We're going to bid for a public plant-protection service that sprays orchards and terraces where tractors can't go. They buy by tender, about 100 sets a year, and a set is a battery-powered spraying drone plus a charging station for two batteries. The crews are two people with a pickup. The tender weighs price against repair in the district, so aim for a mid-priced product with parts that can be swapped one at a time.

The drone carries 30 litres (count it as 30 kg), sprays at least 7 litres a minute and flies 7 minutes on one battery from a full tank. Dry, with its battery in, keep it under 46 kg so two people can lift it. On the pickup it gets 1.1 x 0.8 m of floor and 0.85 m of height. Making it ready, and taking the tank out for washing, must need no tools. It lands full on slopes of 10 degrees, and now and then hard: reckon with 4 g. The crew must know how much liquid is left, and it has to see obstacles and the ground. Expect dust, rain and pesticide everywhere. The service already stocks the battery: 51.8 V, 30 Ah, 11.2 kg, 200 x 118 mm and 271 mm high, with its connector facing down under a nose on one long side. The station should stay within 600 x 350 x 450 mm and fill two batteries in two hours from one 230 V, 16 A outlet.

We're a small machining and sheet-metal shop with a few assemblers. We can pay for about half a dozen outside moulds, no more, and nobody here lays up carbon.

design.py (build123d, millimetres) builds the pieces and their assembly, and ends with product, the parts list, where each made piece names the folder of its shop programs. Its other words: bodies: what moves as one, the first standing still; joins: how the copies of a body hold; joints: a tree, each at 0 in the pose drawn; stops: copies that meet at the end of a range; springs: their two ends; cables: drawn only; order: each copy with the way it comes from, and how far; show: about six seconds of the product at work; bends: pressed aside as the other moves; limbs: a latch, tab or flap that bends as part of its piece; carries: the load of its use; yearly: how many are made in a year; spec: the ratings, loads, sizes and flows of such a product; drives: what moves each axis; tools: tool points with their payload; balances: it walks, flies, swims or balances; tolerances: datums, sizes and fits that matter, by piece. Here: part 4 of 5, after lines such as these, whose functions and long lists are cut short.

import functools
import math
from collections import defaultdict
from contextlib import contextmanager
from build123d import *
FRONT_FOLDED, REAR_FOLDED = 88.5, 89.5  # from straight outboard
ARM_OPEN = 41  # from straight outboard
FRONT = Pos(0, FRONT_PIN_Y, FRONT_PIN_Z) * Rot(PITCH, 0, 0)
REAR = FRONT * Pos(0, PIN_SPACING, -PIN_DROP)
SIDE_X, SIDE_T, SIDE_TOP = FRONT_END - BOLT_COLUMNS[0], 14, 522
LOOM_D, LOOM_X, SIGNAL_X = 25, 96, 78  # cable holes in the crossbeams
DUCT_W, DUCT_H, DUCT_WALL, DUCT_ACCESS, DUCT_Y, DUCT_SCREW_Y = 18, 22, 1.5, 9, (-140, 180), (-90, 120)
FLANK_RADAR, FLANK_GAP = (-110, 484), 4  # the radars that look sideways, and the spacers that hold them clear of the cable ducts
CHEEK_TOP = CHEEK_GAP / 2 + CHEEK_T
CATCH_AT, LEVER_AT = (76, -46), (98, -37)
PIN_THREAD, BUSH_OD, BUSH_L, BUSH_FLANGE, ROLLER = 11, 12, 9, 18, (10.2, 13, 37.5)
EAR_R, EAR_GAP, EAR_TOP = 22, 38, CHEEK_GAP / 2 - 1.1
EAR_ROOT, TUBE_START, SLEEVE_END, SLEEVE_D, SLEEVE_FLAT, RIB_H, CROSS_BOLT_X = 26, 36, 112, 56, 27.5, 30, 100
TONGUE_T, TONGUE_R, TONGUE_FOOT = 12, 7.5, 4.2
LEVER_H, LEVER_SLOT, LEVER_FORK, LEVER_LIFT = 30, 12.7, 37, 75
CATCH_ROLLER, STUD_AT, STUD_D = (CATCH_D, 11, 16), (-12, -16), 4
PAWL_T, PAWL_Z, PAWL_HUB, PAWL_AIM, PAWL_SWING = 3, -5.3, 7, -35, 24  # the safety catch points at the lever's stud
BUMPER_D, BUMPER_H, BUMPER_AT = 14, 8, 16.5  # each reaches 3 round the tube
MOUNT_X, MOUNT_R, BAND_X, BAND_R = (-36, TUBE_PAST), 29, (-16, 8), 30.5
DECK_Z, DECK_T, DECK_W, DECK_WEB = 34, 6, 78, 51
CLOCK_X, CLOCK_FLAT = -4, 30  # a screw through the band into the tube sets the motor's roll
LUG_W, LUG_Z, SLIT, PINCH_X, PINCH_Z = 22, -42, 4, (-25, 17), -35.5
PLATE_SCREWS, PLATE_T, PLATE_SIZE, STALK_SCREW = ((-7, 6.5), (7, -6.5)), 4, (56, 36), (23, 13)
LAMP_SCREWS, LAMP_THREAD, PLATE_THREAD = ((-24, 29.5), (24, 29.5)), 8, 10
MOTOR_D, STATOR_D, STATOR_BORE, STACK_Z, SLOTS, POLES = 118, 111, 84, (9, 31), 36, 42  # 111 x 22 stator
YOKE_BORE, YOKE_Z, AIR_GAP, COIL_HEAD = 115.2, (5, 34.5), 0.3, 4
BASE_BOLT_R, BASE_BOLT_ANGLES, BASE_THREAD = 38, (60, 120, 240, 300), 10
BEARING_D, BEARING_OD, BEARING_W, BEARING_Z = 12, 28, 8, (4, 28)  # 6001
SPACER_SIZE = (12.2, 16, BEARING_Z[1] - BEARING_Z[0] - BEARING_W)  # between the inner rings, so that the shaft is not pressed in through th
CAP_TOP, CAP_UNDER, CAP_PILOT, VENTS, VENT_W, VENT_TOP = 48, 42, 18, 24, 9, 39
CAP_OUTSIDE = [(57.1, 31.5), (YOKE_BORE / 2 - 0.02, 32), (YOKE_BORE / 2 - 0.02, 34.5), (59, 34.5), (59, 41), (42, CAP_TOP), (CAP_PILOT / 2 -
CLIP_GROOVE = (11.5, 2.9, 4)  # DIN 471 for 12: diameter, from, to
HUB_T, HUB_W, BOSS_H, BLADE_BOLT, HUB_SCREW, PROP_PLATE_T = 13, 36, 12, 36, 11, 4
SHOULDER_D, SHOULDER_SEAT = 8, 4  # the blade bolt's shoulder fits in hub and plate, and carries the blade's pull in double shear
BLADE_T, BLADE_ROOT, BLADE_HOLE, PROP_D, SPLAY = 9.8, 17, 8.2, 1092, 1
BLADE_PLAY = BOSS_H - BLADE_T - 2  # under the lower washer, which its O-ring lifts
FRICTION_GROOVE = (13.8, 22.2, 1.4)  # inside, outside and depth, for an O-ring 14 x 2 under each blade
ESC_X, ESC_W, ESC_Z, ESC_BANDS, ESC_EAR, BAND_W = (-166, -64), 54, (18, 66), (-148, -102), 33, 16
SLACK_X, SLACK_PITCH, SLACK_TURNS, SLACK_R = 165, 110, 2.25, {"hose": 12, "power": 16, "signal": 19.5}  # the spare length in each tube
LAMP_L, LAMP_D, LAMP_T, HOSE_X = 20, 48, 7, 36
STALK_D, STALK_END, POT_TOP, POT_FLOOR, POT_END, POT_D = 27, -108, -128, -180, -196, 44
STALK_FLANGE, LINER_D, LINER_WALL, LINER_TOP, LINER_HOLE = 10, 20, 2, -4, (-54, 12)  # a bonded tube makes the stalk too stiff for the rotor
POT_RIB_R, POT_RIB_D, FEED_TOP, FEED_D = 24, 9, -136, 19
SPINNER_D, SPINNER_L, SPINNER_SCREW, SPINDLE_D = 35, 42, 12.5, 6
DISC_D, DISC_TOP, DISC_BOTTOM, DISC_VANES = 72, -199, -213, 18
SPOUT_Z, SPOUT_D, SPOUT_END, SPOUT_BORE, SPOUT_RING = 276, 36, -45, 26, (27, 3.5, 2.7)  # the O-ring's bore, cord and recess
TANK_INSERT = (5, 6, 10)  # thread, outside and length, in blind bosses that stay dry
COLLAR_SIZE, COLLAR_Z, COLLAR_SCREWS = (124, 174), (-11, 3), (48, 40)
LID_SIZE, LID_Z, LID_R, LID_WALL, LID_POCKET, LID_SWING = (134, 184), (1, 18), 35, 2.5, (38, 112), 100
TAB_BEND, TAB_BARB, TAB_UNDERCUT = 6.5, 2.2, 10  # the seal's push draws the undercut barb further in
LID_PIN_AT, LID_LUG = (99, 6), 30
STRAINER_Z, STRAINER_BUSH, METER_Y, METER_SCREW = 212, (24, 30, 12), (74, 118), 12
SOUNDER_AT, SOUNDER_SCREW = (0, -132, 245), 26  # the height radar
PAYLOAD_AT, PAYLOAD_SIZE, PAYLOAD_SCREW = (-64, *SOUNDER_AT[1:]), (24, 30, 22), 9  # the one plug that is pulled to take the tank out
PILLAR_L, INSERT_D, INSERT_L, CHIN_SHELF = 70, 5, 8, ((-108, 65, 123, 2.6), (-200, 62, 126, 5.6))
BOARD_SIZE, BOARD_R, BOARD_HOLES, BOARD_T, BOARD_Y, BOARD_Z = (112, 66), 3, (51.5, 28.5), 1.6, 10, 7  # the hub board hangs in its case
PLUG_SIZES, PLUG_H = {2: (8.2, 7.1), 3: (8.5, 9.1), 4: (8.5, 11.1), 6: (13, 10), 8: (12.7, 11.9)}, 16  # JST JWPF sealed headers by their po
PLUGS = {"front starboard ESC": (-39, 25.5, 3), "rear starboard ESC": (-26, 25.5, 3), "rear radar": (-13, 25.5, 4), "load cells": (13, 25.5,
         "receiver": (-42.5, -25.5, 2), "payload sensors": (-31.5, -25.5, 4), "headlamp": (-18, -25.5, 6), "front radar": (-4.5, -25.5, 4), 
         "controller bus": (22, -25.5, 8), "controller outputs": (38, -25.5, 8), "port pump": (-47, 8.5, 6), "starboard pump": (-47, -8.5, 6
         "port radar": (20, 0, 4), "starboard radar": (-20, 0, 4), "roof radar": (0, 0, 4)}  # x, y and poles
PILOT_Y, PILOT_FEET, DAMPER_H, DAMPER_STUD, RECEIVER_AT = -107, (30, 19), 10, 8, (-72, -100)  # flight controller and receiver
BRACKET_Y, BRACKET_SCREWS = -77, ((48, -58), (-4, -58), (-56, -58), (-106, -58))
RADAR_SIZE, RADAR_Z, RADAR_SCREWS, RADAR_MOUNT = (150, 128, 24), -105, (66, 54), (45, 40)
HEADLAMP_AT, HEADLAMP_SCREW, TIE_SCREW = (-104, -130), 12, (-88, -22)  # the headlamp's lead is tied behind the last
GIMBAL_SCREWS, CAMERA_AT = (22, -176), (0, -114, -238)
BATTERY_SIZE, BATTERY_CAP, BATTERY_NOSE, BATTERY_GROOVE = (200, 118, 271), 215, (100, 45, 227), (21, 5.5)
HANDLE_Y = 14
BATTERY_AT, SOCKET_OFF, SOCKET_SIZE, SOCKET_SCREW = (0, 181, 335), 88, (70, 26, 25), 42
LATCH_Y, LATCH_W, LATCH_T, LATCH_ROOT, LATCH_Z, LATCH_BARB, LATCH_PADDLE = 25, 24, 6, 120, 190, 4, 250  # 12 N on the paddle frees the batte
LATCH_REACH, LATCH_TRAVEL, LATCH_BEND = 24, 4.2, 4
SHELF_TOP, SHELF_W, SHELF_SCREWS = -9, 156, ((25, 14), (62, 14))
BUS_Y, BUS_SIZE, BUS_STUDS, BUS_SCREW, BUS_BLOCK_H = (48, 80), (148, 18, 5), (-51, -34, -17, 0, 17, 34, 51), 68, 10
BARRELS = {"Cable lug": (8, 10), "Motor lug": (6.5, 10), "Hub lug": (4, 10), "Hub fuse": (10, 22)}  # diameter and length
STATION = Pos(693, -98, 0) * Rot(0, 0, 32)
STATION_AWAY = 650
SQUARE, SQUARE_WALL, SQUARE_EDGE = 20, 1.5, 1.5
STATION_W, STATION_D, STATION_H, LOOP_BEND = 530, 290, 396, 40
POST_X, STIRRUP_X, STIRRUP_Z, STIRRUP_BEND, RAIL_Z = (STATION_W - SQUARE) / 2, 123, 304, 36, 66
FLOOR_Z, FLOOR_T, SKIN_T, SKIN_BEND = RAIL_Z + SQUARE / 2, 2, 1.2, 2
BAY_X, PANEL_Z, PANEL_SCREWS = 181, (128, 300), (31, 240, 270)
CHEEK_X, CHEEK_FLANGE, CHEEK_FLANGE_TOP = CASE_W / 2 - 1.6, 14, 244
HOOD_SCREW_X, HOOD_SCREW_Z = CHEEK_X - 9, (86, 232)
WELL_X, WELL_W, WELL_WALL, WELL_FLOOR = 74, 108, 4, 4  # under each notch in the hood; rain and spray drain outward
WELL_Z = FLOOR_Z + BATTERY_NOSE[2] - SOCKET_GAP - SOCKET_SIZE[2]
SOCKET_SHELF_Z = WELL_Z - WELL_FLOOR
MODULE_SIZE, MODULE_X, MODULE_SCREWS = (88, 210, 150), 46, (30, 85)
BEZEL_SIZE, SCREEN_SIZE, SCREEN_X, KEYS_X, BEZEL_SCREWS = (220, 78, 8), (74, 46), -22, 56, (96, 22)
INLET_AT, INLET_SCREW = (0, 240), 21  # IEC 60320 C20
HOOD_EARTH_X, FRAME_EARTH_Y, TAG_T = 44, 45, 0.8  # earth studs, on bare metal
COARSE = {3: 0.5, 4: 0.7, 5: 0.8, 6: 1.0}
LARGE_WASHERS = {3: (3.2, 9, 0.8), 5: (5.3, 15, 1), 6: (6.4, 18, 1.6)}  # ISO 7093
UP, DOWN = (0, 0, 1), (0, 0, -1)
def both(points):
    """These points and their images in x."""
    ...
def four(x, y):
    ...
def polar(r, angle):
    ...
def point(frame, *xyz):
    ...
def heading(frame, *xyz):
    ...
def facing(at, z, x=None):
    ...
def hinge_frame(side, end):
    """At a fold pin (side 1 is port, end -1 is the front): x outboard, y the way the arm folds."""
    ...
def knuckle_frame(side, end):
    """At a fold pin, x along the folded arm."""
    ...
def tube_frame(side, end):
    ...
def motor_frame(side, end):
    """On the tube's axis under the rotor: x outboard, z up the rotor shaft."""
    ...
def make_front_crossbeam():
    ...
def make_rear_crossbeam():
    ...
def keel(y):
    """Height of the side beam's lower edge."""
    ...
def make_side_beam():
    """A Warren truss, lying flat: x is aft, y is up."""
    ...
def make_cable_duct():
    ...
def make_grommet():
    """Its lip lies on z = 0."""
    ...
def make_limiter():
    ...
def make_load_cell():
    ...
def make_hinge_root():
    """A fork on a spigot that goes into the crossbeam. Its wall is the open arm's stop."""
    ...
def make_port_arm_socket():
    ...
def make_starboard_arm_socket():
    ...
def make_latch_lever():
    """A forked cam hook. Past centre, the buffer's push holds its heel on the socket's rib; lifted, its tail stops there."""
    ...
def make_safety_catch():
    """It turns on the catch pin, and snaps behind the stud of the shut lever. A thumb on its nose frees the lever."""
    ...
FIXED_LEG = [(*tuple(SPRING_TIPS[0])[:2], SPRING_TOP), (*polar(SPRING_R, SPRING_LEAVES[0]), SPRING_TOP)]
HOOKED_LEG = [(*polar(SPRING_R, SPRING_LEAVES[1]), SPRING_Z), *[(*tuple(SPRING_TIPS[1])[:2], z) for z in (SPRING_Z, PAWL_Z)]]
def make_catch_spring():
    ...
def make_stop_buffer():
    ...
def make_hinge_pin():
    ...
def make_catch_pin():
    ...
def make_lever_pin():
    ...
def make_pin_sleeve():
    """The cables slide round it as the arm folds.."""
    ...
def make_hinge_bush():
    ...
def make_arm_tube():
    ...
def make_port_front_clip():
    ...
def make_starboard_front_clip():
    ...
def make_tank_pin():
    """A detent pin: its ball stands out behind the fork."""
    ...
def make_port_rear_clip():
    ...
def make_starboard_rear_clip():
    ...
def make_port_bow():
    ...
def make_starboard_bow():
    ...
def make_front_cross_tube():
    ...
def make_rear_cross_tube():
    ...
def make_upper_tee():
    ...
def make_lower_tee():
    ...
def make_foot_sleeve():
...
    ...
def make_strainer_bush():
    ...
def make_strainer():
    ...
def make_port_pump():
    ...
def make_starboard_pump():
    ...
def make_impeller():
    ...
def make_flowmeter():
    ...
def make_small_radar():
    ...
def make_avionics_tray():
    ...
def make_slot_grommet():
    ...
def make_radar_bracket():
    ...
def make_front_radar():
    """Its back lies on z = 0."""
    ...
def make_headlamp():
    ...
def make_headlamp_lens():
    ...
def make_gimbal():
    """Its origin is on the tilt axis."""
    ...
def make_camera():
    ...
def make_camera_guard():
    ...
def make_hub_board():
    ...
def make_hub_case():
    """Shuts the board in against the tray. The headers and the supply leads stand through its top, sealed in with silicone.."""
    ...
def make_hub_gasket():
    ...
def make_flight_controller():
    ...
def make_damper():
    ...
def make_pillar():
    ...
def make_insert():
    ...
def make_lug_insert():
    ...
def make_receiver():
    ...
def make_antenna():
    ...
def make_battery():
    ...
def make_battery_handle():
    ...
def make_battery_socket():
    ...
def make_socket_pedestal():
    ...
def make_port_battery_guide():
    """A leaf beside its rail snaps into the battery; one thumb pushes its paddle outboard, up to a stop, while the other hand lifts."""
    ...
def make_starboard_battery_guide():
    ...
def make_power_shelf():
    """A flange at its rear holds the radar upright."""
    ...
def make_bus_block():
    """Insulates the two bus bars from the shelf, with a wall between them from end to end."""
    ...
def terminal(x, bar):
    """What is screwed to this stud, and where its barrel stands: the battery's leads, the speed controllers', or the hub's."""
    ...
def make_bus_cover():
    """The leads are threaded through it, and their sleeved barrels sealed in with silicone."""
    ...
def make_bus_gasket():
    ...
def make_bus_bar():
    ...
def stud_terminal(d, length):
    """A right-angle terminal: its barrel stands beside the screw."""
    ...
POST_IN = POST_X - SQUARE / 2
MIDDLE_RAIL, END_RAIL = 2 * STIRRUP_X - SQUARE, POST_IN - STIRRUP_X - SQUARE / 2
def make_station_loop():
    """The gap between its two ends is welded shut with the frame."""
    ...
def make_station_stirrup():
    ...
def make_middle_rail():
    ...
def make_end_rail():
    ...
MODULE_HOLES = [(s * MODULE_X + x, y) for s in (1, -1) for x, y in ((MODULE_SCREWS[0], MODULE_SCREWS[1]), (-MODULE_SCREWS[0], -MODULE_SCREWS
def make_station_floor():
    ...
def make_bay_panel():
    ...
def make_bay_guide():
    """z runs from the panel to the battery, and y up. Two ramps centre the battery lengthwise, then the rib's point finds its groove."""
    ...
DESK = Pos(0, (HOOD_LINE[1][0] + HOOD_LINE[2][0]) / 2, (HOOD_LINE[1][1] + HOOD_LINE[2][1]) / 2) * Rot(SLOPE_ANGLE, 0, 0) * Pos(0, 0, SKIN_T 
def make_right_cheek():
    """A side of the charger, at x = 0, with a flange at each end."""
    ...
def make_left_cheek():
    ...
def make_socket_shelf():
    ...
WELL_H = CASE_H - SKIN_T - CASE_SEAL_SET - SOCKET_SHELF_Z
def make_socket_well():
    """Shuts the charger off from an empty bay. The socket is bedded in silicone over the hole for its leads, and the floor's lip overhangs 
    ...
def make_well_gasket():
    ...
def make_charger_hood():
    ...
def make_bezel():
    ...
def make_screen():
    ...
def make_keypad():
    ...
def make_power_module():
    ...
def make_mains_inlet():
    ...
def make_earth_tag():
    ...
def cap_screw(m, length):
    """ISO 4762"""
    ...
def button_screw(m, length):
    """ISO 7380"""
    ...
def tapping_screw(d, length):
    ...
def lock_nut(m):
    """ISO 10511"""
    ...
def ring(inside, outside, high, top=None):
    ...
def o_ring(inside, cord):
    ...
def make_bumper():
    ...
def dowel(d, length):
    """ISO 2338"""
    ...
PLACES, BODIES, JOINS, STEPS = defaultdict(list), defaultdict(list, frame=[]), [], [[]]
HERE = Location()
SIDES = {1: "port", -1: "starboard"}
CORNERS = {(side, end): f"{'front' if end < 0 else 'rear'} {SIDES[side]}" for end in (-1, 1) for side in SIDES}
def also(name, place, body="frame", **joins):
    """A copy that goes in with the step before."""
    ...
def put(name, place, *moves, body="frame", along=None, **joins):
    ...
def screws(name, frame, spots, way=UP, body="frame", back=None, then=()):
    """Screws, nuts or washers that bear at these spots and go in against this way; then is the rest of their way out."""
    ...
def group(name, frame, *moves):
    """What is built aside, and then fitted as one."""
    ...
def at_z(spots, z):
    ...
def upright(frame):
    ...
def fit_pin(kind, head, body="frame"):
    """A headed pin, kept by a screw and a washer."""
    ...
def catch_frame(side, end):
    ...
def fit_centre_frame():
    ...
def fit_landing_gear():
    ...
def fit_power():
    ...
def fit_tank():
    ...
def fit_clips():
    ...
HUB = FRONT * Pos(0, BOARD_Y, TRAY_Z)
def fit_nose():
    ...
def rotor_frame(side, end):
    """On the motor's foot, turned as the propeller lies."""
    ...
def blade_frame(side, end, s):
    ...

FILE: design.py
def fit_motor(side, end):
    corner = CORNERS[side, end]
    arm, rotor = f"{corner} arm", f"{corner} rotor"
    foot, turned = motor_frame(side, end) * Pos(0, 0, DECK_Z), rotor_frame(side, end)
    with group(f"{corner} motor", foot, (0, 0, 60)):
        base = put("Motor base", foot, body=arm)
        inner = []
        for z, way in zip(BEARING_Z, (-1, 1)):
            if way > 0:
                put("Bearing spacer", foot * Pos(0, 0, z - SPACER_SIZE[2]), (0, 0, 30), body=rotor)
            put("Bearing outer ring", foot * Pos(0, 0, z), (0, 0, way * 30), body=arm, glue=base)
            inner.append(also("Bearing inner ring", foot * Pos(0, 0, z), rotor))
        put("Stator", foot, (0, 0, 50), body=arm, glue=base)
        for z in (STACK_Z[0] - COIL_HEAD, STACK_Z[1]):
            also("Winding", foot * Pos(0, 0, z), arm)
        with group(rotor, foot, (0, 0, 60)):
            cap = put("Rotor cap", turned, body=rotor)
            shaft = put("Motor shaft", turned, (0, 0, -40), body=rotor, press=[cap, *inner])
            screws("Large washer M5", turned, [(0, 0, CAP_OUTSIDE[-1][1])], body=rotor)
            screws("Button screw M5x10", turned, [(0, 0, CAP_OUTSIDE[-1][1] + 1)], body=rotor)
            yoke = put("Rotor yoke", turned, (0, 0, -50), body=rotor, glue=cap)
            put("Magnet ring", turned, (0, 0, -50), body=rotor, glue=yoke)
        put("Circlip", turned * Pos(0, 0, CLIP_GROOVE[2] - 1), (0, 0, -20), body=rotor, snap=shaft)
    screws("Cap screw M4x14", foot, [(*polar(BASE_BOLT_R, a), -DECK_T) for a in BASE_BOLT_ANGLES], DOWN, arm)


def fit_propeller(side, end):
    corner = CORNERS[side, end]
    rotor, hub = f"{corner} rotor", rotor_frame(side, end) * Pos(0, 0, CAP_TOP)
    put("Propeller hub", hub, (0, 0, 40), body=rotor)
    for k, s in enumerate((1, -1), 1):
        put("Friction ring", hub * Pos(0, s * BLADE_BOLT, HUB_T + (BLADE_PLAY - FRICTION_GROOVE[2]) / 2), (0, 0, 30), body=rotor)
        put("Blade washer", hub * Pos(0, s * BLADE_BOLT, HUB_T + BLADE_PLAY), (0, 0, 30), body=rotor)
        put("Clockwise blade" if side * end < 0 else "Anticlockwise blade", blade_frame(side, end, s), (0, 0, 40), body=f"{corner} blade {k}")
        put("Blade washer", hub * Pos(0, s * BLADE_BOLT, HUB_T + BOSS_H - 1), (0, 0, 30), body=rotor)
    put("Propeller plate", hub * Pos(0, 0, HUB_T + BOSS_H), (0, 0, 30), body=rotor)
    screws("Cap screw M4x35", hub, at_z(four(HUB_SCREW, HUB_SCREW), HUB_T + BOSS_H + PROP_PLATE_T), body=rotor)
    screws("Blade bolt", hub, [(0, s * BLADE_BOLT, HUB_T - SHOULDER_SEAT) for s in (1, -1)], body=rotor, back=36)


def atomizer_frame(side):
    return motor_frame(side, 1) * Pos(0, 0, LUG_Z - PLATE_T)


def fit_atomizer(side):
    arm, disc, top = f"{CORNERS[side, 1]} arm", f"{SIDES[side]} disc", atomizer_frame(side)
    with group(f"{SIDES[side]} atomizer", top, (0, 0, -40)):
        housing = put("Atomizer housing", top, body=arm)
        put("Spindle seal", top * Pos(0, 0, POT_FLOOR - 7), (0, 0, 70), body=arm, press=housing)
        put("Atomizer motor", top * Pos(0, 0, POT_FLOOR), (0, 0, 90), body=arm)
        also("Atomizer spindle", top * Pos(0, 0, POT_FLOOR), disc)
        screws("Cap screw M3x12", top, [(0, s * SPINNER_SCREW, POT_END + 8) for s in (1, -1)], DOWN, arm, back=26)
        put("Drip valve", top * Pos(HOSE_X, 0, FEED_TOP), (0, 0, 40), body=arm, glue=housing)
        stalk = put("Atomizer stalk", top, (0, 0, 40), body=arm)
        put("Stalk liner", top * facing((0, 0, 0), (1, 0, 0), UP), (120, 0, 0), body=arm, glue=stalk)
        screws("Tapping screw 2.9x13", top, at_z(POT_SCREWS, POT_TOP + 5), body=arm, back=140)
    screws("Cap screw M4x14", top, at_z(four(*STALK_SCREW), -STALK_FLANGE), DOWN, arm, back=220)
    put("Atomizer disc", top, (0, 0, -30), body=disc)
    screws("Button screw M3x10", top, [(0, 0, DISC_BOTTOM)], DOWN, disc)


def lever_frame(side, end):
    return knuckle_frame(side, end) * Pos(*LEVER_AT, (LEVER_SLOT - TONGUE_T) / 2)


def fit_arm(side, end):
    corner = CORNERS[side, end]
    arm, latch = f"{corner} arm", f"{corner} latch"
    knuckle, along, motor = knuckle_frame(side, end), upright(tube_frame(side, end)), motor_frame(side, end)
    with group(arm, hinge_frame(side, end), (260, 0, 0)):
        tube = put("Arm tube", along, body=arm)
        socket = put(f"{SIDES[side].title()} arm socket", tube_frame(side, end), (-100, 0, 0), body=arm, glue=tube)
        screws("Cap screw M5x65", along, [(CROSS_BOLT_X, 0, SLEEVE_FLAT)], body=arm)
        screws("Lock nut M5", along, [(CROSS_BOLT_X, 0, -SLEEVE_FLAT)], DOWN, arm)
        for s in (1, -1):
            put("Hinge bush", knuckle * facing((0, 0, s * EAR_TOP), (0, 0, s)), (0, 0, 20), body=arm, press=socket)
        put("Pin sleeve", knuckle * Pos(0, 0, -ROLLER[2] / 2), (0, 40, 0), body=arm)
        put("Wave washer", lever_frame(side, end) * Pos(0, 0, LEVER_SLOT / 2 - 0.6), (0, -30, 0), body=latch)
        lever = put("Latch lever", lever_frame(side, end), (0, -50, 0), body=latch)
        put("Lever stud", lever_frame(side, end) * Pos(*STUD_AT, -LEVER_H / 2), (0, 0, 40), body=latch, press=lever)
        fit_pin("lever", upright(lever_frame(side, end)) * Pos(0, 0, LEVER_H / 2), latch)
        put("Speed controller", motor, (0, 0, 40), body=arm)
        for x in ESC_BANDS:
            put("Controller band", motor * Pos(x, 0, 0), (0, 0, -60), body=arm, clamp=tube)
            screws("Tapping screw 2.9x16", motor, [(x, s * ESC_EAR, ESC_Z[0] + 5) for s in (1, -1)], body=arm)
        put("Motor mount", motor, (90, 0, 0), body=arm, clamp=tube)
        screws("Cap screw M4x20", motor, [(x, LUG_W / 2, PINCH_Z) for x in PINCH_X], (0, 1, 0), arm)
        screws("Button screw M4x8", motor, [(CLOCK_X, side * CLOCK_FLAT, 0)], (0, side, 0), arm)
        holder = put("Lamp holder", motor, (40, 0, 0), body=arm)
        screws("Button screw M3x10", motor, [(MOUNT_X[1] + 4, y, z) for y, z in LAMP_SCREWS], (1, 0, 0), arm)
        lamp = motor * facing((MOUNT_X[1] + LAMP_L - 3, 0, 0), (1, 0, 0), (0, 1, 0))
        put("Arm lamp", lamp, (0, 0, 30), body=arm)
        for s in (1, -1):
            screws("Button screw M3x8", lamp, [(s * (MOUNT_R - 1), 0, 3 - LAMP_T / 2)], (s, 0, 0), arm)
        put("Lamp lens", lamp, (0, 0, 30), body=arm, glue=holder)
        fit_motor(side, end)
        put("Nozzle plate", motor * Pos(0, 0, LUG_Z - PLATE_T), (0, 0, -30), body=arm)
        screws("Button screw M4x12", motor, at_z(PLATE_SCREWS, LUG_Z - PLATE_T), DOWN, arm)
        if end > 0:
            fit_atomizer(side)
        fit_propeller(side, end)
    fit_pin("hinge", upright(hinge_frame(side, end)) * Pos(0, 0, CHEEK_TOP))


def fit_battery(place, body="frame", **joins):
    put("Battery", place, (0, 0, 320), body=body, **joins)
    also("Battery handle", place * Pos(0, HANDLE_Y, BATTERY_SIZE[2] - 1), body)


FRAME_EARTH = STATION * Pos(0, STATION_D / 2 + FRAME_EARTH_Y, SOCKET_SHELF_Z)
HOOD_EARTH = STATION * facing((HOOD_EARTH_X, STATION_D - SKIN_T, INLET_AT[1]), (0, -1, 0), UP)


def fit_earth(stud, sheet):
    screws("Button screw M4x10", stud, [(0, 0, -sheet)], DOWN, "station")
    put("Earth tag", stud, (0, 0, 15), body="station")
    screws("Lock nut M4", stud, [(0, 0, TAG_T)], body="station")


def fit_station():
    body, middle = "station", STATION * Pos(0, STATION_D / 2, 0)
    faces = [STATION, STATION * Pos(0, STATION_D, 0) * Rot(0, 0, 180)]  # y inward from the front and from the rear
    with group(body, STATION, (400, 0, 0)):
        loops = [put("Station loop", STATION * Pos(x, 0, 0) * Rot(0, 0, 90), *[(0, 60, 0)][:x < 0], body=body) for x in (POST_X, -POST_X)]
        stirrups, rails = [], []
        for face, ends in zip(faces, (loops, loops[::-1])):
            stirrups.append(put("Station stirrup", face * Pos(0, SQUARE / 2, 0), (0, -60, 0), body=body, weld=loops))
            rails.append(put("Middle rail", face * Pos(0, SQUARE / 2, RAIL_Z), (0, -60, 0), body=body, weld=stirrups[-1]))
            for s, loop in zip((1, -1), ends):
                rails.append(put("End rail", face * Pos(s * (POST_IN - END_RAIL / 2), SQUARE / 2, RAIL_Z), (0, -60, 0), body=body, weld=[stirrups[-1], loop]))
        floor = put("Station floor", middle * Pos(0, 0, FLOOR_Z - FLOOR_T), (0, 0, 360), body=body, weld=stirrups)
        for face, stirrup, ends in zip(faces, stirrups, (loops, loops[::-1])):
            for s, loop in zip((1, -1), ends):
                put("Bay panel", face * facing((0, SQUARE + (s > 0) * SKIN_T, 0), (0, -s, 0), (s, 0, 0)), (0, 0, -s * 20), (-20, 0, 0), (0, 300, 0), body=body, weld=[stirrup, loop])
        cheeks = [put(name, STATION * Pos(s * CHEEK_X, 0, 0), (0, 0, 340), body=body, weld=floor) for name, s in (("Right cheek", 1), ("Left cheek", -1))]
        put("Socket shelf", middle * Pos(0, 0, SOCKET_SHELF_Z - FLOOR_T), (0, 0, 80), body=body, weld=cheeks)
        for x in (MODULE_X, -MODULE_X):
            put("Power module", middle * Pos(x, 0, FLOOR_Z), (0, 0, 10), (-math.copysign(2, x), 0, 0), (0, -300, 0), body=body)
        screws("Button screw M4x8", middle, at_z(MODULE_HOLES, FLOOR_Z - FLOOR_T), DOWN, body)
        bays = [middle * Pos(s * BAY_X, 0, FLOOR_Z) * Rot(0, 0, s * 90) for s in (1, -1)]
        for bay, turn in zip(bays, (0, 180)):
            well, socket = middle * Pos(0, 0, SOCKET_SHELF_Z) * Rot(0, 0, turn), bay * Pos(0, SOCKET_OFF, WELL_Z - FLOOR_Z)
            walls = put("Socket well", well, (0, 0, 80), body=body)
            put("Well gasket", well * Pos(0, 0, WELL_H), (0, 0, 30), body=body, glue=walls)
            put("Battery socket", socket, (0, 0, 60), body=body)
            screws("Cap screw M4x16", socket, both([(SOCKET_SCREW, 0, 4)]), body=body)
            screws("Lock nut M4", socket, both([(SOCKET_SCREW, 0, -WELL_FLOOR - FLOOR_T)]), DOWN, body)
        fit_earth(FRAME_EARTH, FLOOR_T)
        for face in faces:
            for x in (BAY_X, -BAY_X):
                guide = face * facing((x, SQUARE + SKIN_T, sum(PANEL_SCREWS[1:]) / 2), (0, 1, 0), (-1, 0, 0))
                put("Bay guide", guide, (0, 0, 40), body=body)
                screws("Tapping screw 3.5x13", guide, at_z(four(PANEL_SCREWS[0], (PANEL_SCREWS[2] - PANEL_SCREWS[1]) / 2), -SKIN_T), DOWN, body)
        with group("hood", STATION, (0, 0, 360)):
            desk, inlet = STATION * DESK, STATION * facing((INLET_AT[0], STATION_D, INLET_AT[1]), (0, 1, 0), (1, 0, 0))
            put("Charger hood", STATION, body=body)
            with group("control panel", desk, (0, 0, 40)):
                bezel = put("Bezel", desk, body=body)
                put("Screen", desk * Pos(SCREEN_X, 0, 0), (0, 0, -20), body=body, glue=bezel)
                put("Keypad", desk * Pos(KEYS_X, 0, 0), (0, 0, -20), body=body)
            screws("Tapping screw 2.2x6.5", desk, at_z(four(*BEZEL_SCREWS), -SKIN_T), DOWN, body)
            put("Mains inlet", inlet, (0, 0, 40), body=body)
            screws("Tapping screw 2.9x6.5", inlet, both([(INLET_SCREW, 0, 3)]), body=body)
            fit_earth(HOOD_EARTH, SKIN_T)
        screws("Tapping screw 2.9x6.5", faces[0], both([(HOOD_SCREW_X, 0, HOOD_SCREW_Z[0])]), (0, -1, 0), body)
        screws("Tapping screw 2.9x6.5", faces[1], both([(HOOD_SCREW_X, 0, z) for z in HOOD_SCREW_Z]), (0, -1, 0), body)
        for bay in bays:
            fit_battery(bay, body, rests=floor)


fit_centre_frame()
fit_landing_gear()
fit_power()
fit_clips()
fit_tank()
fit_nose()
for corner in CORNERS:
    fit_arm(*corner)
fit_battery(Pos(BATTERY_AT), snap="Port battery guide-1")
fit_station()


def copies(name, piece):
    return [place * piece for place in PLACES[name]]


if __name__ == "__main__":
    assembly = Compound(children=[
        *copies("Front crossbeam", make_front_crossbeam()),  # Front crossbeam
        *copies("Side beam", make_side_beam()),  # Side beam
        *copies("Rear crossbeam", make_rear_crossbeam()),  # Rear crossbeam
        *copies("Grommet", make_grommet()),  # Grommet
        *copies("Hinge root", make_hinge_root()),  # Hinge root
        *copies("Stop buffer", make_stop_buffer()),  # Stop buffer
        *copies("Catch roller", ring(*CATCH_ROLLER)),  # Catch roller
        *copies("Safety catch", make_safety_catch()),  # Safety catch
        *copies("Catch spring", make_catch_spring()),  # Catch spring
        *copies("Catch pin", make_catch_pin()),  # Catch pin
        *copies("Cable duct", make_cable_duct()),  # Cable duct
        *copies("Load cell", make_load_cell()),  # Load cell
        *copies("Radar spacer", ring(4.3, 9, FLANK_GAP)),  # Radar spacer
        *copies("Port battery guide", make_port_battery_guide()),  # Port battery guide
        *copies("Starboard battery guide", make_starboard_battery_guide()),  # Starboard battery guide
        *copies("Port bow", make_port_bow()),  # Port bow
        *copies("Foot sleeve", make_foot_sleeve()),  # Foot sleeve
        *copies("Port front leg socket", make_port_front_leg_socket()),  # Port front leg socket
        *copies("Port rear leg socket", make_port_rear_leg_socket()),  # Port rear leg socket
        *copies("Starboard bow", make_starboard_bow()),  # Starboard bow
        *copies("Starboard front leg socket", make_starboard_front_leg_socket()),  # Starboard front leg socket
        *copies("Starboard rear leg socket", make_starboard_rear_leg_socket()),  # Starboard rear leg socket
        *copies("Limiter", make_limiter()),  # Limiter
        *copies("Front cross tube", make_front_cross_tube()),  # Front cross tube
        *copies("Upper tee", make_upper_tee()),  # Upper tee
        *copies("Lower tee", make_lower_tee()),  # Lower tee
        *copies("Rear cross tube", make_rear_cross_tube()),  # Rear cross tube
        *copies("Socket pedestal", make_socket_pedestal()),  # Socket pedestal
        *copies("Battery socket", make_battery_socket()),  # Battery socket
        *copies("Power shelf", make_power_shelf()),  # Power shelf
        *copies("Bus block", make_bus_block()),  # Bus block
        *copies("Bus bar", make_bus_bar()),  # Bus bar
        *copies("Cable lug", stud_terminal(*BARRELS["Cable lug"])),  # Cable lug
        *copies("Motor lug", stud_terminal(*BARRELS["Motor lug"])),  # Motor lug
        *copies("Hub lug", stud_terminal(*BARRELS["Hub lug"])),  # Hub lug
        *copies("Hub fuse", stud_terminal(*BARRELS["Hub fuse"])),  # Hub fuse
        *copies("Bus gasket", make_bus_gasket()),  # Bus gasket
        *copies("Bus cover", make_bus_cover()),  # Bus cover
        *copies("Rear radar", make_small_radar()),  # Rear radar
        *copies("Rear cover", make_rear_cover()),  # Rear cover
        *copies("Tank", make_tank()),  # Tank
        *copies("Neck gasket", make_neck_gasket()),  # Neck gasket
        *copies("Lid collar", make_lid_collar()),  # Lid collar
        *copies("Lid", make_lid()),  # Lid
        *copies("Lid seal", make_lid_seal()),  # Lid seal
        *copies("Vent valve", make_vent_valve()),  # Vent valve
        *copies("Lid pin", dowel(4, 50)),  # Lid pin
        *copies("Tank insert", ring(*TANK_INSERT, top=0)),  # Tank insert
        *copies("Manifold", make_manifold()),  # Manifold
        *copies("Spout O-ring", o_ring(*SPOUT_RING[:2])),  # Spout O-ring
        *copies("Strainer bush", make_strainer_bush()),  # Strainer bush
        *copies("Strainer", make_strainer()),  # Strainer
        *copies("Pump O-ring", o_ring(20, 2)),  # Pump O-ring
        *copies("Port pump", make_port_pump()),  # Port pump
        *copies("Port impeller", make_impeller()),  # Port impeller
        *copies("Starboard pump", make_starboard_pump()),  # Starboard pump
        *copies("Starboard impeller", make_impeller()),  # Starboard impeller
        *copies("Flowmeter", make_flowmeter()),  # Flowmeter
        *copies("Height radar", make_small_radar()),  # Height radar
        *copies("Payload socket", make_payload_socket()),  # Payload socket
        *copies("Tank pin", make_tank_pin()),  # Tank pin
        *copies("Port front clip", make_port_front_clip()),  # Port front clip
        *copies("Bumper", make_bumper()),  # Bumper
        *copies("Starboard front clip", make_starboard_front_clip()),  # Starboard front clip
        *copies("Port rear clip", make_port_rear_clip()),  # Port rear clip
        *copies("Starboard rear clip", make_starboard_rear_clip()),  # Starboard rear clip
        *copies("Avionics tray", make_avionics_tray()),  # Avionics tray
        *copies("Radar bracket", make_radar_bracket()),  # Radar bracket
        *copies("Slot grommet", make_slot_grommet()),  # Slot grommet
        *copies("Hub gasket", make_hub_gasket()),  # Hub gasket
        *copies("Hub case", make_hub_case()),  # Hub case
        *copies("Hub board", make_hub_board()),  # Hub board
        *copies("Damper", make_damper()),  # Damper
        *copies("Flight controller", make_flight_controller()),  # Flight controller
        *copies("Receiver", make_receiver()),  # Receiver
        *copies("Front radar", make_front_radar()),  # Front radar
        *copies("Headlamp", make_headlamp()),  # Headlamp
        *copies("Headlamp lens", make_headlamp_lens()),  # Headlamp lens
        *copies("Gimbal", make_gimbal()),  # Gimbal
        *copies("Camera", make_camera()),  # Camera
        *copies("Camera guard", make_camera_guard()),  # Camera guard
        *copies("Nose shell", make_nose_shell()),  # Nose shell
        *copies("Lug insert", make_lug_insert()),  # Lug insert
        *copies("Canopy", make_canopy()),  # Canopy
        *copies("Antenna", make_antenna()),  # Antenna
        *copies("Insert", make_insert()),  # Insert
        *copies("Pillar", make_pillar()),  # Pillar
        *copies("Arm tube", make_arm_tube()),  # Arm tube
        *copies("Port arm socket", make_port_arm_socket()),  # Port arm socket
        *copies("Hinge bush", make_hinge_bush()),  # Hinge bush
        *copies("Pin sleeve", make_pin_sleeve()),  # Pin sleeve
        *copies("Wave washer", ring(6.4, 12, 0.5)),  # Wave washer
        *copies("Latch lever", make_latch_lever()),  # Latch lever
        *copies("Lever stud", dowel(STUD_D, LEVER_H)),  # Lever stud
        *copies("Lever pin", make_lever_pin()),  # Lever pin
        *copies("Speed controller", make_speed_controller()),  # Speed controller
        *copies("Controller band", make_controller_band()),  # Controller band
        *copies("Motor mount", make_motor_mount()),  # Motor mount
        *copies("Lamp holder", make_lamp_holder()),  # Lamp holder
        *copies("Arm lamp", make_arm_lamp()),  # Arm lamp
        *copies("Lamp lens", make_lamp_lens()),  # Lamp lens
        *copies("Motor base", make_motor_base()),  # Motor base
        *copies("Bearing outer ring", ring(17.7, BEARING_OD, BEARING_W)),  # Bearing outer ring
        *copies("Bearing inner ring", ring(BEARING_D, 17.1, BEARING_W)),  # Bearing inner ring
        *copies("Bearing spacer", ring(*SPACER_SIZE)),  # Bearing spacer
        *copies("Stator", make_stator()),  # Stator
        *copies("Winding", make_winding()),  # Winding
        *copies("Rotor cap", make_rotor_cap()),  # Rotor cap
        *copies("Motor shaft", make_motor_shaft()),  # Motor shaft
        *copies("Rotor yoke", make_rotor_yoke()),  # Rotor yoke
        *copies("Magnet ring", make_magnet_ring()),  # Magnet ring
        *copies("Circlip", make_circlip()),  # Circlip
        *copies("Nozzle plate", make_nozzle_plate()),  # Nozzle plate
        *copies("Propeller hub", make_propeller_hub()),  # Propeller hub
        *copies("Friction ring", o_ring(14, 2)),  # Friction ring
        *copies("Blade washer", make_blade_washer()),  # Blade washer
        *copies("Clockwise blade", make_clockwise_blade()),  # Clockwise blade
        *copies("Propeller plate", make_propeller_plate()),  # Propeller plate
        *copies("Blade bolt", make_blade_bolt()),  # Blade bolt
        *copies("Hinge pin", make_hinge_pin()),  # Hinge pin
        *copies("Starboard arm socket", make_starboard_arm_socket()),  # Starboard arm socket
        *copies("Anticlockwise blade", make_anticlockwise_blade()),  # Anticlockwise blade
        *copies("Atomizer housing", make_atomizer_housing()),  # Atomizer housing
        *copies("Spindle seal", ring(SPINDLE_D, 16, 7)),  # Spindle seal
        *copies("Atomizer motor", make_atomizer_motor()),  # Atomizer motor
        *copies("Atomizer spindle", make_atomizer_spindle()),  # Atomizer spindle
        *copies("Drip valve", make_drip_valve()),  # Drip valve
        *copies("Atomizer stalk", make_atomizer_stalk()),  # Atomizer stalk
        *copies("Stalk liner", make_stalk_liner()),  # Stalk liner
        *copies("Atomizer disc", make_atomizer_disc()),  # Atomizer disc
        *copies("Battery", make_battery()),  # Battery
        *copies("Battery handle", make_battery_handle()),  # Battery handle
        *copies("Station loop", make_station_loop()),  # Station loop
        *copies("Station stirrup", make_station_stirrup()),  # Station stirrup
        *copies("Middle rail", make_middle_rail()),  # Middle rail
        *copies("End rail", make_end_rail()),  # End rail
        *copies("Station floor", make_station_floor()),  # Station floor
        *copies("Bay panel", make_bay_panel()),  # Bay panel
        *copies("Right cheek", make_right_cheek()),  # Right cheek
        *copies("Left cheek", make_left_cheek()),  # Left cheek
        *copies("Socket shelf", make_socket_shelf()),  # Socket shelf
        *copies("Power module", make_power_module()),  # Power module
        *copies("Socket well", make_socket_well()),  # Socket well
        *copies("Well gasket", make_well_gasket()),  # Well gasket
        *copies("Earth tag", make_earth_tag()),  # Earth tag
        *copies("Bay guide", make_bay_guide()),  # Bay guide
        *copies("Charger hood", make_charger_hood()),  # Charger hood
        *copies("Bezel", make_bezel()),  # Bezel
        *copies("Screen", make_screen()),  # Screen
        *copies("Keypad", make_keypad()),  # Keypad
        *copies("Mains inlet", make_mains_inlet()),  # Mains inlet
        *copies("Button screw M3x10", button_screw(3, 10)),  # Button screw M3x10
        *copies("Button screw M3x12", button_screw(3, 12)),  # Button screw M3x12
        *copies("Button screw M3x16", button_screw(3, 16)),  # Button screw M3x16
        *copies("Button screw M3x6", button_screw(3, 6)),  # Button screw M3x6
        *copies("Button screw M3x8", button_screw(3, 8)),  # Button screw M3x8
        *copies("Button screw M4x10", button_screw(4, 10)),  # Button screw M4x10
        *copies("Button screw M4x12", button_screw(4, 12)),  # Button screw M4x12
        *copies("Button screw M4x25", button_screw(4, 25)),  # Button screw M4x25
        *copies("Button screw M4x8", button_screw(4, 8)),  # Button screw M4x8
        *copies("Button screw M5x10", button_screw(5, 10)),  # Button screw M5x10
        *copies("Button screw M5x8", button_screw(5, 8)),  # Button screw M5x8
        *copies("Button screw M6x10", button_screw(6, 10)),  # Button screw M6x10
        *copies("Cap screw M3x10", cap_screw(3, 10)),  # Cap screw M3x10
        *copies("Cap screw M3x12", cap_screw(3, 12)),  # Cap screw M3x12
        *copies("Cap screw M4x10", cap_screw(4, 10)),  # Cap screw M4x10
        *copies("Cap screw M4x14", cap_screw(4, 14)),  # Cap screw M4x14
        *copies("Cap screw M4x16", cap_screw(4, 16)),  # Cap screw M4x16
        *copies("Cap screw M4x20", cap_screw(4, 20)),  # Cap screw M4x20
        *copies("Cap screw M4x35", cap_screw(4, 35)),  # Cap screw M4x35
        *copies("Cap screw M5x16", cap_screw(5, 16)),  # Cap screw M5x16
        *copies("Cap screw M5x45", cap_screw(5, 45)),  # Cap screw M5x45
        *copies("Cap screw M6x60", cap_screw(6, 60)),  # Cap screw M6x60
        *copies("Cap screw M5x65", cap_screw(5, 65)),  # Cap screw M5x65
        *copies("Large washer M3", ring(*LARGE_WASHERS[3])),  # Large washer M3
        *copies("Large washer M5", ring(*LARGE_WASHERS[5])),  # Large washer M5
        *copies("Large washer M6", ring(*LARGE_WASHERS[6])),  # Large washer M6
        *copies("Lock nut M3", lock_nut(3)),  # Lock nut M3
        *copies("Lock nut M4", lock_nut(4)),  # Lock nut M4
        *copies("Lock nut M5", lock_nut(5)),  # Lock nut M5
        *copies("Lock nut M6", lock_nut(6)),  # Lock nut M6
        *copies("Tapping screw 2.2x6.5", tapping_screw(2.2, 6.5)),  # Tapping screw 2.2x6.5
        *copies("Tapping screw 2.9x13", tapping_screw(2.9, 13)),  # Tapping screw 2.9x13
        *copies("Tapping screw 2.9x16", tapping_screw(2.9, 16)),  # Tapping screw 2.9x16
        *copies("Tapping screw 2.9x6.5", tapping_screw(2.9, 6.5)),  # Tapping screw 2.9x6.5
        *copies("Tapping screw 2.9x9.5", tapping_screw(2.9, 9.5)),  # Tapping screw 2.9x9.5
        *copies("Tapping screw 3.5x13", tapping_screw(3.5, 13)),  # Tapping screw 3.5x13
        *copies("Tapping screw 4.2x13", tapping_screw(4.2, 13)),  # Tapping screw 4.2x13
        *copies("Tapping screw 4.2x25", tapping_screw(4.2, 25)),  # Tapping screw 4.2x25
        *copies("Tapping screw 4.2x32", tapping_screw(4.2, 32)),  # Tapping screw 4.2x32
    ])


# ======== The product

AL, STEEL, SHEET, NYLON = "aluminium 6061-T6", "mild steel S235", "steel DC01", "PA12"
ANODISED, POWDER, BLACK, GREY = "#1b1b1d anodised", "#2b2b2f paint", "#19191b plastic", "#9d99ab plastic"
MADE = {
    (AL, ANODISED): ["Front crossbeam", "Rear crossbeam", "Side beam", "Hinge root", "Port arm socket", "Starboard arm socket", "Latch lever", "Motor mount", "Nozzle plate", "Motor base", "Rotor cap",
                     "Propeller hub", "Propeller plate", "Front cross tube", "Rear cross tube", "Port bow", "Starboard bow", "Stalk liner"],
    ("aluminium 5052-H32", ANODISED): ["Avionics tray", "Power shelf"],
    ("aluminium 5052-H32", "#85868c anodised"): ["Radar bracket"],
    ("stainless steel 420", "stainless steel"): ["Hinge pin", "Catch pin", "Lever pin", "Motor shaft"],
    ("stainless steel 304", "stainless steel"): ["Safety catch"],
    ("stainless steel 301", "stainless steel"): ["Catch spring"],
    (STEEL, "#1b1b1d paint"): ["Rotor yoke"],
    (STEEL, POWDER): ["Station loop", "Station stirrup", "Middle rail", "End rail"],
    (SHEET, POWDER): ["Station floor", "Bay panel", "Right cheek", "Left cheek", "Socket shelf", "Charger hood"],
    ("copper", "tin"): ["Bus bar"],
    ("ASA", GREY): ["Canopy", "Nose shell", "Rear cover"],
    (NYLON, BLACK): ["Port front clip", "Starboard front clip", "Port rear clip", "Starboard rear clip", "Upper tee", "Lower tee", "Port front leg socket", "Starboard front leg socket", "Port rear leg socket",
                     "Starboard rear leg socket", "Controller band", "Lamp holder", "Atomizer stalk", "Socket pedestal", "Port battery guide", "Starboard battery guide", "Bay guide", "Bezel"],
    (NYLON, "#19191b paint"): ["Atomizer housing", "Atomizer disc", "Lid collar", "Lid", "Manifold", "Bus block", "Bus cover", "Hub case", "Socket well"],  # sealed with epoxy
    ("resin", "clear"): ["Camera guard"],
    ("PETG", "clear"): ["Lamp lens"],
    ("HDPE", "#f1f2f4 plastic"): ["Tank"],
    ("acetal (POM)", BLACK): ["Pin sleeve"],
    ("PVC", BLACK): ["Cable duct"],
    ("acetal (POM)", "white plastic"): ["Blade washer"],
    ("rubber EPDM", "black rubber"): ["Foot sleeve"],
    ("foam", "black rubber"): ["Lid seal", "Neck gasket", "Hub gasket", "Bus gasket", "Well gasket"],  # soft closed-cell EPDM sponge, ASTM D1056 grade 2A1
    ("FR4", "green plastic"): ["Hub board"],
}


def thread(d, start, way, length, male=False, pitch=None):
    return {"male": male, "d": d, "pitch": pitch or COARSE[d], "from": list(start), "to": list(Vector(start) + Vector(way) * length)}


def unit(name, material, finish, grams, threads=()):
    return {"bought": name, "material": material, "finish": finish, "grams": grams, **({"threads": list(threads)} if threads else {})}


STATOR = "wound stator 111 x 22, 36 slots, 85 rpm/V, 9.5 N m continuous, 52 V 150 A peak"
SPINNER = "sealed brushless motor 35 x 42, 52 V 150 W, with PWM driver and 6 mm flatted shaft"
PUMP = "impeller pump 8 L/min, {} hand, with push-in outlet, brushless motor 52 V 100 W and PWM driver, which stops without pulses"
CAMERA = "FPV camera 12 V 4 W with Ethernet video and a CAN tilt servo"
BATTERY = "smart lithium battery 14S 51.8 V 30 Ah with switch, protection, thermistor and CAN"
BLADE = "folding propeller blade 43 x 14 inch, {}, carbon-filled nylon"
RADAR_THREADS = [thread(4, (s * SOUNDER_SCREW, 0, 0), DOWN, 8) for s in (1, -1)]
BOUGHT = {
    "Arm tube": unit("roll-wrapped carbon tube 50 x 46 x 652, drilled and slotted", "carbon fibre", "#222224 plastic", 305),
    "Hinge bush": unit("flanged composite bush 10 x 12 x 9, flange 18", "steel", "steel", 3.4),
    "Catch roller": unit("oiled sintered stainless bush ISO 2795 8 x 11 x 16", "sintered stainless steel", "stainless steel", 5),
    "Stop buffer": unit("rubber buffer pad 12 x 6, NBR 90 Shore A", "rubber NBR", "black rubber", 0.9),
    "Lever stud": {"bought": "ISO2338 4x30", "finish": "stainless steel"},
    "Stator": unit(STATOR, "electrical steel M270-35A", "dark grey paint", 587),
    "Winding": unit(STATOR, "copper", "copper", 60),
    "Magnet ring": unit("42 pole NdFeB magnet set 115 x 22", "neodymium", "nickel", 98),
    "Bearing inner ring": {"bought": "BEARING 6001"},
    "Bearing outer ring": {"bought": "BEARING 6001"},
    "Bearing spacer": unit("precision spacer sleeve 12.2 x 16 x 16", "aluminium", "aluminium", 3.6),
    "Circlip": unit("shaft circlip DIN 471 12 x 1", "spring steel", "blackened steel", 0.5),
    "Clockwise blade": unit(BLADE.format("clockwise"), "PA6-GF30", "#38343a plastic", 165),
    "Anticlockwise blade": unit(BLADE.format("anticlockwise"), "PA6-GF30", "#38343a plastic", 165),
    "Blade bolt": unit("shoulder screw 8 x 20, M6, ISO 7379, 12.9, plated", "steel", "nickel", 15.5, [thread(6, (0, 0, -2.6), DOWN, 8.4, True)]),
    "Speed controller": unit("potted field-oriented speed controller 14S 150 A, PWM, with an electric brake, a fused 12 V outlet and a fused 52 V outlet that passes a second PWM line on", "aluminium", ANODISED, 290),
    "Arm lamp": unit("LED lamp module 12 V 2 W", "PC", "white plastic", 16, [thread(3, (s * LAMP_D / 2, 0, 3 - LAMP_T / 2), (-s, 0, 0), 5) for s in (1, -1)]),
    "Atomizer motor": unit(SPINNER, "aluminium", ANODISED, 95, [thread(3, (0, s * SPINNER_SCREW, 0), UP, 6) for s in (1, -1)]),
    "Atomizer spindle": unit(SPINNER, "stainless steel 304", "stainless steel", 45, [thread(3, (0, 0, DISC_TOP - 10 - POT_FLOOR), UP, 8)]),
    "Spindle seal": unit("lip seal 6 x 16 x 7, FKM", "rubber FKM", "black rubber", 3),
    "Drip valve": unit("anti-drip check valve, opens at 0.3 bar, push-in for 8 mm hose, plain 10 mm stem", "brass", "brass", 22),
    "Tank pin": unit("ring-pull detent pin 5 mm, 50 grip", "stainless steel 304", "stainless steel", 12),
    "Vent valve": unit("pull-in umbrella valve 13 mm", "silicone", "black rubber", 0.2),
    "Grommet": unit("snap bushing for a 25 mm hole, bore 22", "PA6", BLACK, 1.4),
    "Slot grommet": unit("grommet edging for 3 mm sheet, cut to length", "PA6", BLACK, 1.5),

    "Limiter": unit("headed compression limiter for M6, 11 x 7, head 14 x 1", "stainless steel 304", "stainless steel", 4.4),
    "Load cell": unit("sealed beam load cell 50 kg with overload stop, 5 V bridge", "aluminium", "aluminium", 23),
    "Strainer": unit("50 mesh strainer on a screw cap M24 x 1.5 with its seal", "PP", BLACK, 25, [thread(24, (0, 0, 0), UP, 10, True, 1.5)]),
    "Strainer bush": unit("bond-in bush 30 x 12 with a female thread M24 x 1.5", "PA6-GF30", BLACK, 4, [thread(24, (0, 0, 0), UP, 12, pitch=1.5)]),
    "Port pump": unit(PUMP.format("left"), "PP-GF30", BLACK, 260),
    "Port impeller": unit(PUMP.format("left"), "PP-GF30", BLACK, 70),
    "Starboard pump": unit(PUMP.format("right"), "PP-GF30", BLACK, 260),
    "Starboard impeller": unit(PUMP.format("right"), "PP-GF30", BLACK, 70),
    "Flowmeter": unit("two-channel ultrasonic flowmeter 12 V 1 W, CAN, with push-in ports", "PP-GF30", BLACK, 140, [thread(4, (s * METER_SCREW, sum(METER_Y) / 2, 4), UP, 8) for s in (1, -1)]),
    "Payload socket": unit("keyed twelve-pole socket IP67, 60 V 8 A, with moulded leads", "PA6", BLACK, 24, [thread(3, (0, s * PAYLOAD_SCREW, 0), DOWN, 7) for s in (1, -1)]),
    "Height radar": unit("24 GHz height radar 12 V 2 W, CAN", "ABS", BLACK, 85, RADAR_THREADS),
    "Rear radar": unit("24 GHz rear radar 12 V 2 W, CAN", "ABS", BLACK, 85, RADAR_THREADS),
    "Radar spacer": unit("aluminium spacer 4.3 x 9 x 4", "aluminium", "aluminium", 0.5),
    "Front radar": unit("79 GHz obstacle radar 12 V 5 W, CAN", "ABS", "#242426 plastic", 380,
                        [thread(4, p, UP, 9) for p in at_z(four(*RADAR_MOUNT), 0)] + [thread(3, p, DOWN, 9) for p in at_z(four(*RADAR_SCREWS), RADAR_SIZE[2])]),
    "Headlamp": unit("LED headlamp 12 to 80 V 6 W, CAN", "aluminium", ANODISED, 45, [thread(3, (0, s * HEADLAMP_SCREW, 0), UP, 7) for s in (1, -1)]),
    "Headlamp lens": unit("flood lens 22 mm", "PC", "clear", 3),
    "Gimbal": unit(CAMERA, "ABS", BLACK, 120, [thread(3, (x, BRACKET_Y - CAMERA_AT[1], z - CAMERA_AT[2]), (0, -1, 0), 7) for x, z in both([GIMBAL_SCREWS])]),
    "Camera": unit(CAMERA, "ABS", BLACK, 45),
    "Flight controller": unit("sealed flight controller 5 V 5 W with IMUs, compass, RTK receiver, two CAN ports and eight PWM outputs", "aluminium", ANODISED, 110),
    "Damper": unit("rubber buffer mount 10 x 10 M3, two studs 8 mm", "rubber", "black rubber", 3, [thread(3, (0, 0, 0), DOWN, DAMPER_STUD, True), thread(3, (0, 0, DAMPER_H), UP, DAMPER_STUD, True)]),
    "Pillar": unit("aluminium spacer M4 x 70 with an 8 mm stud", "aluminium", "aluminium", 8, [thread(4, (0, 0, 0), DOWN, INSERT_L, True), thread(4, (0, 0, PILLAR_L), DOWN, INSERT_L)]),
    "Insert": {"bought": "INSERT M4x8"},
    "Lug insert": {"bought": "INSERT M3x3"},
    "Receiver": unit("sealed 2.4 GHz control and video link 24 to 75 V 3 W, with Ethernet and serial ports and two stub antennas", "aluminium", ANODISED, 52),
    "Antenna": unit("helical GNSS antenna", "ABS", BLACK, 22),
    "Battery": unit(BATTERY, "ABS", "#d5d6da plastic", 11140),
    "Battery handle": unit(BATTERY, "rubber", "black rubber", 60),
    "Battery socket": unit("blind-mate battery socket 60 V 300 A, 600 A peak, with eight blades and four signal pins on an insert that floats 2 mm each way", "PA6-GF30", BLACK, 130),
    "Cable lug": unit("right-angle cable lug 16 mm2 M5, sleeved", "copper", "tin", 6),
    "Motor lug": unit("right-angle cable lug 10 mm2 M5, sleeved", "copper", "tin", 4.5),
    "Hub lug": unit("right-angle cable lug 2.5 mm2 M5, sleeved", "copper", "tin", 3),
    "Hub fuse": unit("sealed fuse 20 A 80 V on an M5 stud terminal", "PA6", BLACK, 7),
    "Earth tag": unit("toothed ring terminal M4, 2.5 mm2", "brass", "tin", 1),
    "Power module": unit("charger module 230 V to 58.8 V 1500 W with fans, fuse and cut-out", "aluminium", "zinc steel", 2900, [thread(4, (s * MODULE_SCREWS[0], s * MODULE_SCREWS[1], 0), UP, 9) for s in (1, -1)]),
    "Screen": unit("3.5 inch display module 5 V 1 W with charge controller", "glass", "#77787e plastic", 45),
    "Keypad": unit("four-key silicone keypad", "silicone", "#2b2b2f plastic", 12),
    "Mains inlet": unit("mains inlet IEC 60320 C20, 250 V 16 A, with earth lead", "PA6", BLACK, 20),
    "Bumper": {"bought": f"FOOT {BUMPER_D}x{BUMPER_H}"},
    "Lid pin": {"bought": "ISO2338 4x50"},
    "Spout O-ring": {"bought": "ORING 27x3.5"},
    "Tank insert": {"bought": "INSERT M5x10"},
    "Pump O-ring": {"bought": "ORING 20x2"},
    "Friction ring": {"bought": "ORING 14x2"},
    "Wave washer": {"bought": "DIN137 M6"},
    **{f"Large washer M{m}": unit(f"large or penny washer ISO7093 M{m}, {d} x {t}, zinc steel", "steel", "zinc steel", round(0.006 * (d * d - hole * hole) * t, 1)) for m, (hole, d, t) in LARGE_WASHERS.items()},
}
STANDARDS = {"Cap screw": "ISO4762", "Button screw": "ISO7380", "Tapping screw": "TAPPING", "Lock nut": "ISO10511"}
PIECES = {name: {"folder": name.lower().replace(" ", "_"), "material": material, "finish": finish} for (material, finish), names in MADE.items() for name in names} | BOUGHT
PIECES |= {name: {"bought": name.replace(kind, standard), "finish": "stainless steel"} for name in PLACES for kind, standard in STANDARDS.items() if name.startswith(kind)}

JOINTS, STOPS, DRIVES, BENDS, LIMBS, SPRINGS = [], [], [], [], [], []


def hinge(name, on, moves, frame, axis=UP, **more):
    JOINTS.append({"name": name, "type": "hinge", "on": on, "moves": moves, "at": list(frame.position), "axis": list(heading(frame, *axis)), **more})


def within(body, piece):
    """The copies of a piece in a body."""
    return [copy for copy in BODIES[body] if copy.rsplit("-", 1)[0] == piece]


def drive(joint, fixed, moving, rated, peak, rpm):
    DRIVES.append({"joint": joint, "by": [fixed, moving], "rated": rated, "peak": peak, "speed": 6 * rpm})


PEAK_THRUST = 363  # newtons a rotor at 17 N m; a hover with a full tank takes 178 N and 8.3 N m
UNFOLD = {-1: FRONT_FOLDED + ARM_OPEN, 1: REAR_FOLDED + ARM_OPEN}
for k, ((side, end), corner) in enumerate(CORNERS.items(), 1):
    arm, rotor, latch, catch, fold = [f"{corner} {what}" for what in ("arm", "rotor", "latch", "catch", "fold")]
    tube, socket, lever = f"Arm tube-{k}", within(arm, f"{SIDES[side].title()} arm socket")[0], f"Latch lever-{k}"
    hinge(fold, "frame", arm, hinge_frame(side, end), DOWN, range=[0, UNFOLD[end]], after={latch: LEVER_LIFT}, holds_by=[f"Bumper-{2 * k}", tube] if end < 0 else [lever, f"Catch roller-{2 * k}"])
    hinge(latch, arm, latch, lever_frame(side, end), range=[0, LEVER_LIFT], after={catch: PAWL_SWING}, holds_by=[f"Wave washer-{k}", socket])
    STOPS += [{"joint": fold, "at": 0, "between": [tube, f"{SIDES[side].title()} {corner.split()[0]} clip-1"]}, {"joint": fold, "at": UNFOLD[end], "between": [socket, f"Hinge root-{k}"]},
              {"joint": latch, "at": 0, "between": [lever, socket]}, {"joint": latch, "at": LEVER_LIFT, "between": [lever, socket]}]
    BENDS += [[f"Bumper-{2 * k - j}", tube] for j in (0, 1)] + [[f"Stop buffer-{k}", socket]]
    pivot = catch_frame(side, end)
    hinge(catch, "frame", catch, pivot, DOWN, range=[0, PAWL_SWING])
    STOPS += [{"joint": catch, "at": at, "between": [f"Safety catch-{k}", f"Hinge root-{k}"]} for at in (0, PAWL_SWING)]
    SPRINGS.append({"copy": f"Catch spring-{k}", "from": ["frame", list(point(pivot, *FIXED_LEG[0]))], "to": [catch, list(point(pivot, *HOOKED_LEG[-1]))]})
    hinge(rotor, arm, rotor, rotor_frame(side, end), (0, 0, side * end), after={fold: UNFOLD[end]})
    drive(rotor, f"Stator-{k}", f"Magnet ring-{k}", 9.5, 17, 3200)
    for j, s in enumerate((1, -1), 1):
        blade = f"{corner} blade {j}"
        hinge(blade, rotor, blade, blade_frame(side, end, s), (0, 0, -s), range=[-SPLAY, 180 - SPLAY], after={fold: UNFOLD[end]}, holds_by=[within(rotor, "Blade washer")[2 * j - 1], BODIES[blade][0]])
for k, (side, hand) in enumerate(SIDES.items(), 1):
    hinge(f"{hand} disc", f"{CORNERS[side, 1]} arm", f"{hand} disc", atomizer_frame(side) * Pos(0, 0, DISC_TOP), DOWN)  # the way that tightens its screw
    drive(f"{hand} disc", f"Atomizer motor-{k}", f"Atomizer spindle-{k}", 0.1, 0.2, 14000)  # 4 L/min takes 0.074 N m at 10000 rpm; full speed is for fine mist, under 2.5 L/min
    hinge(f"{hand} pump", "frame", f"{hand} impeller", pump_frame(side), (0, 0, side))
    drive(f"{hand} pump", f"{hand.title()} pump-1", f"{hand.title()} impeller-1", 0.15, 0.3, 6000)
    neck = lid_frame(side)
    hinge(f"{hand} lid", "frame", f"{hand} lid", neck * Pos(0, *LID_PIN_AT), (-1, 0, 0), range=[0, LID_SWING], after={f"{hand} tab": TAB_BEND}, holds_by=[f"Lid-{k}", f"Lid collar-{k}"])
    STOPS.append({"joint": f"{hand} lid", "at": LID_SWING, "between": [f"Lid-{k}", f"Lid collar-{k}"]})
    LIMBS.append({"name": f"{hand} tab", "of": f"Lid-{k}", "box": [[-12, CATCH_Y - 7, COLLAR_Z[0] - 7], [12, CATCH_Y + TAB_BARB + 0.3, LID_Z[1] - 4]], "at": list(point(neck, 0, CATCH_Y - 1, LID_Z[1] - 4)),
                  "axis": list(heading(neck, -1, 0, 0)), "range": [0, TAB_BEND]})
LEAF_ROOT = Vector(BATTERY_AT) + (BATTERY_SIZE[0] / 2 + 0.5, LATCH_Y, LATCH_ROOT)
LIMBS.append({"name": "battery latch", "of": "Port battery guide-1", "at": list(LEAF_ROOT + (LATCH_T / 2, 0, 0)), "axis": [0, 1, 0], "range": [0, LATCH_BEND],
              "box": [list(LEAF_ROOT + (-LATCH_BARB - 1, -LATCH_W / 2 - 0.5, 0.5)), list(LEAF_ROOT + (LATCH_REACH + 0.5, LATCH_W / 2 + 0.5, LATCH_PADDLE - LATCH_ROOT + 1))]})
hinge("camera tilt", "frame", "camera", FRONT * Pos(CAMERA_AT), (1, 0, 0), range=[-20, 80])
drive("camera tilt", "Gimbal-1", "Camera-1", 0.1, 0.2, 20)
JOINTS.append({"name": "station away", "type": "slide", "on": "frame", "moves": "station", "at": list(STATION.position), "axis": [1, 0, 0], "range": [0, STATION_AWAY], "loose": True})

RED, DARK, HOSE, EARTH = "#a01818 plastic", "black rubber", "#e8e8e4 plastic", "#7fa82a plastic"


def run(frame, *points, body="frame"):
    return [(body, point(frame, *p)) for p in points]


def cable(d, finish, stops):
    """Through these places, each passed on the bisector of its two legs."""
    legs = [(b - a).normalized() for (_, a), (_, b) in zip(stops, stops[1:])]
    ways = [(a + b).normalized() for a, b in zip(legs[:1] + legs, legs + legs[-1:])]
    return {"d": d, "finish": finish, "through": [[body, [round(v, 1) for v in at], [round(v, 3) for v in way]] for (body, at), way in zip(stops, ways)]}


def into_arm(side, end, u, w):
    """From inside the crossbeam, round the fold pin and past the cross bolt: u toward the fold, w along the pin."""
    return (run(hinge_frame(side, end), (-93, u, w), (-80, u, w), (-52, u, w), (-38, u + 1, w), (-15 - u / 2, 10 + u / 2, w))
            + run(tube_frame(side, end), (32, 4 + u, w), (60, 7 + u, w), (100, 9 + u, w), (140, 9 + u, w), body=f"{CORNERS[side, end]} arm"))


def slack(side, end, r, w):
    """Loose coils in the tube, which end at its top. They pay out the 40 mm that the opening arm takes."""
    hand, start = -side * end, math.degrees(math.asin(w / 10))
    return run(tube_frame(side, end), *[(SLACK_X + SLACK_PITCH * k / 8, *polar(r, start + hand * 45 * k)) for k in range(round(8 * SLACK_TURNS) + 1)], body=f"{CORNERS[side, end]} arm")


def on_arm(side, end, *points):
    return run(motor_frame(side, end), *points, body=f"{CORNERS[side, end]} arm")


def to_controller(side, end, kind, u, w):
    """From inside the crossbeam to the speed controller."""
    y = -0.8 * w
    return into_arm(side, end, u, w) + slack(side, end, SLACK_R[kind], w) + on_arm(side, end, (-200, y, 13), (-165, y, 13), (-143, y, 18), (-129, y, 27), (-124, y, 34))


def duct(side, u, w):
    """From ahead of a cable duct to behind it."""
    return run(HERE, *[(side * (SIDE_X + u), y, keel(y) - DUCT_H / 2 + w) for y in (DUCT_Y[0] - 14, DUCT_Y[0] + 10, DUCT_Y[1] - 10, DUCT_Y[1] + 14)])


def under_front(side, u, v):
    """Down through the front crossbeam's hole, toward the duct."""
    return run(FRONT, (side * (LOOM_X + u), v, -24), (side * (LOOM_X + u), v, -38), (side * (LOOM_X + 12 + u), v + 8, -74), (side * (138 + u), v + 34, -99 + u))


def lug(x, bar):
    name, y = terminal(x, bar)
    top = SHELF_TOP + BUS_BLOCK_H + BUS_SIZE[2] + 1.5 + BARRELS[name][1]
    return run(REAR, (x, y, top), (x, y, top + 6))


def plug(name):
    x, y, _ = PLUGS[name]
    return run(HUB, *[(x, y, BOARD_Z + BOARD_T + PLUG_H + up) for up in (0, 8)])


def into_front_beam(side, u, v):
    return run(FRONT, (side * (58 + u), v + 12, 88 + u), (side * (SIGNAL_X + u), v, 56), (side * (SIGNAL_X + u), v, 24))


def under_tray(name, x):
    """From a plug on the hub, down through the tray's slot."""
    return plug(name) + run(FRONT, ((PLUGS[name][0] + x) / 2, -28, 80), (x, -40, 64), (x, -39, 24))
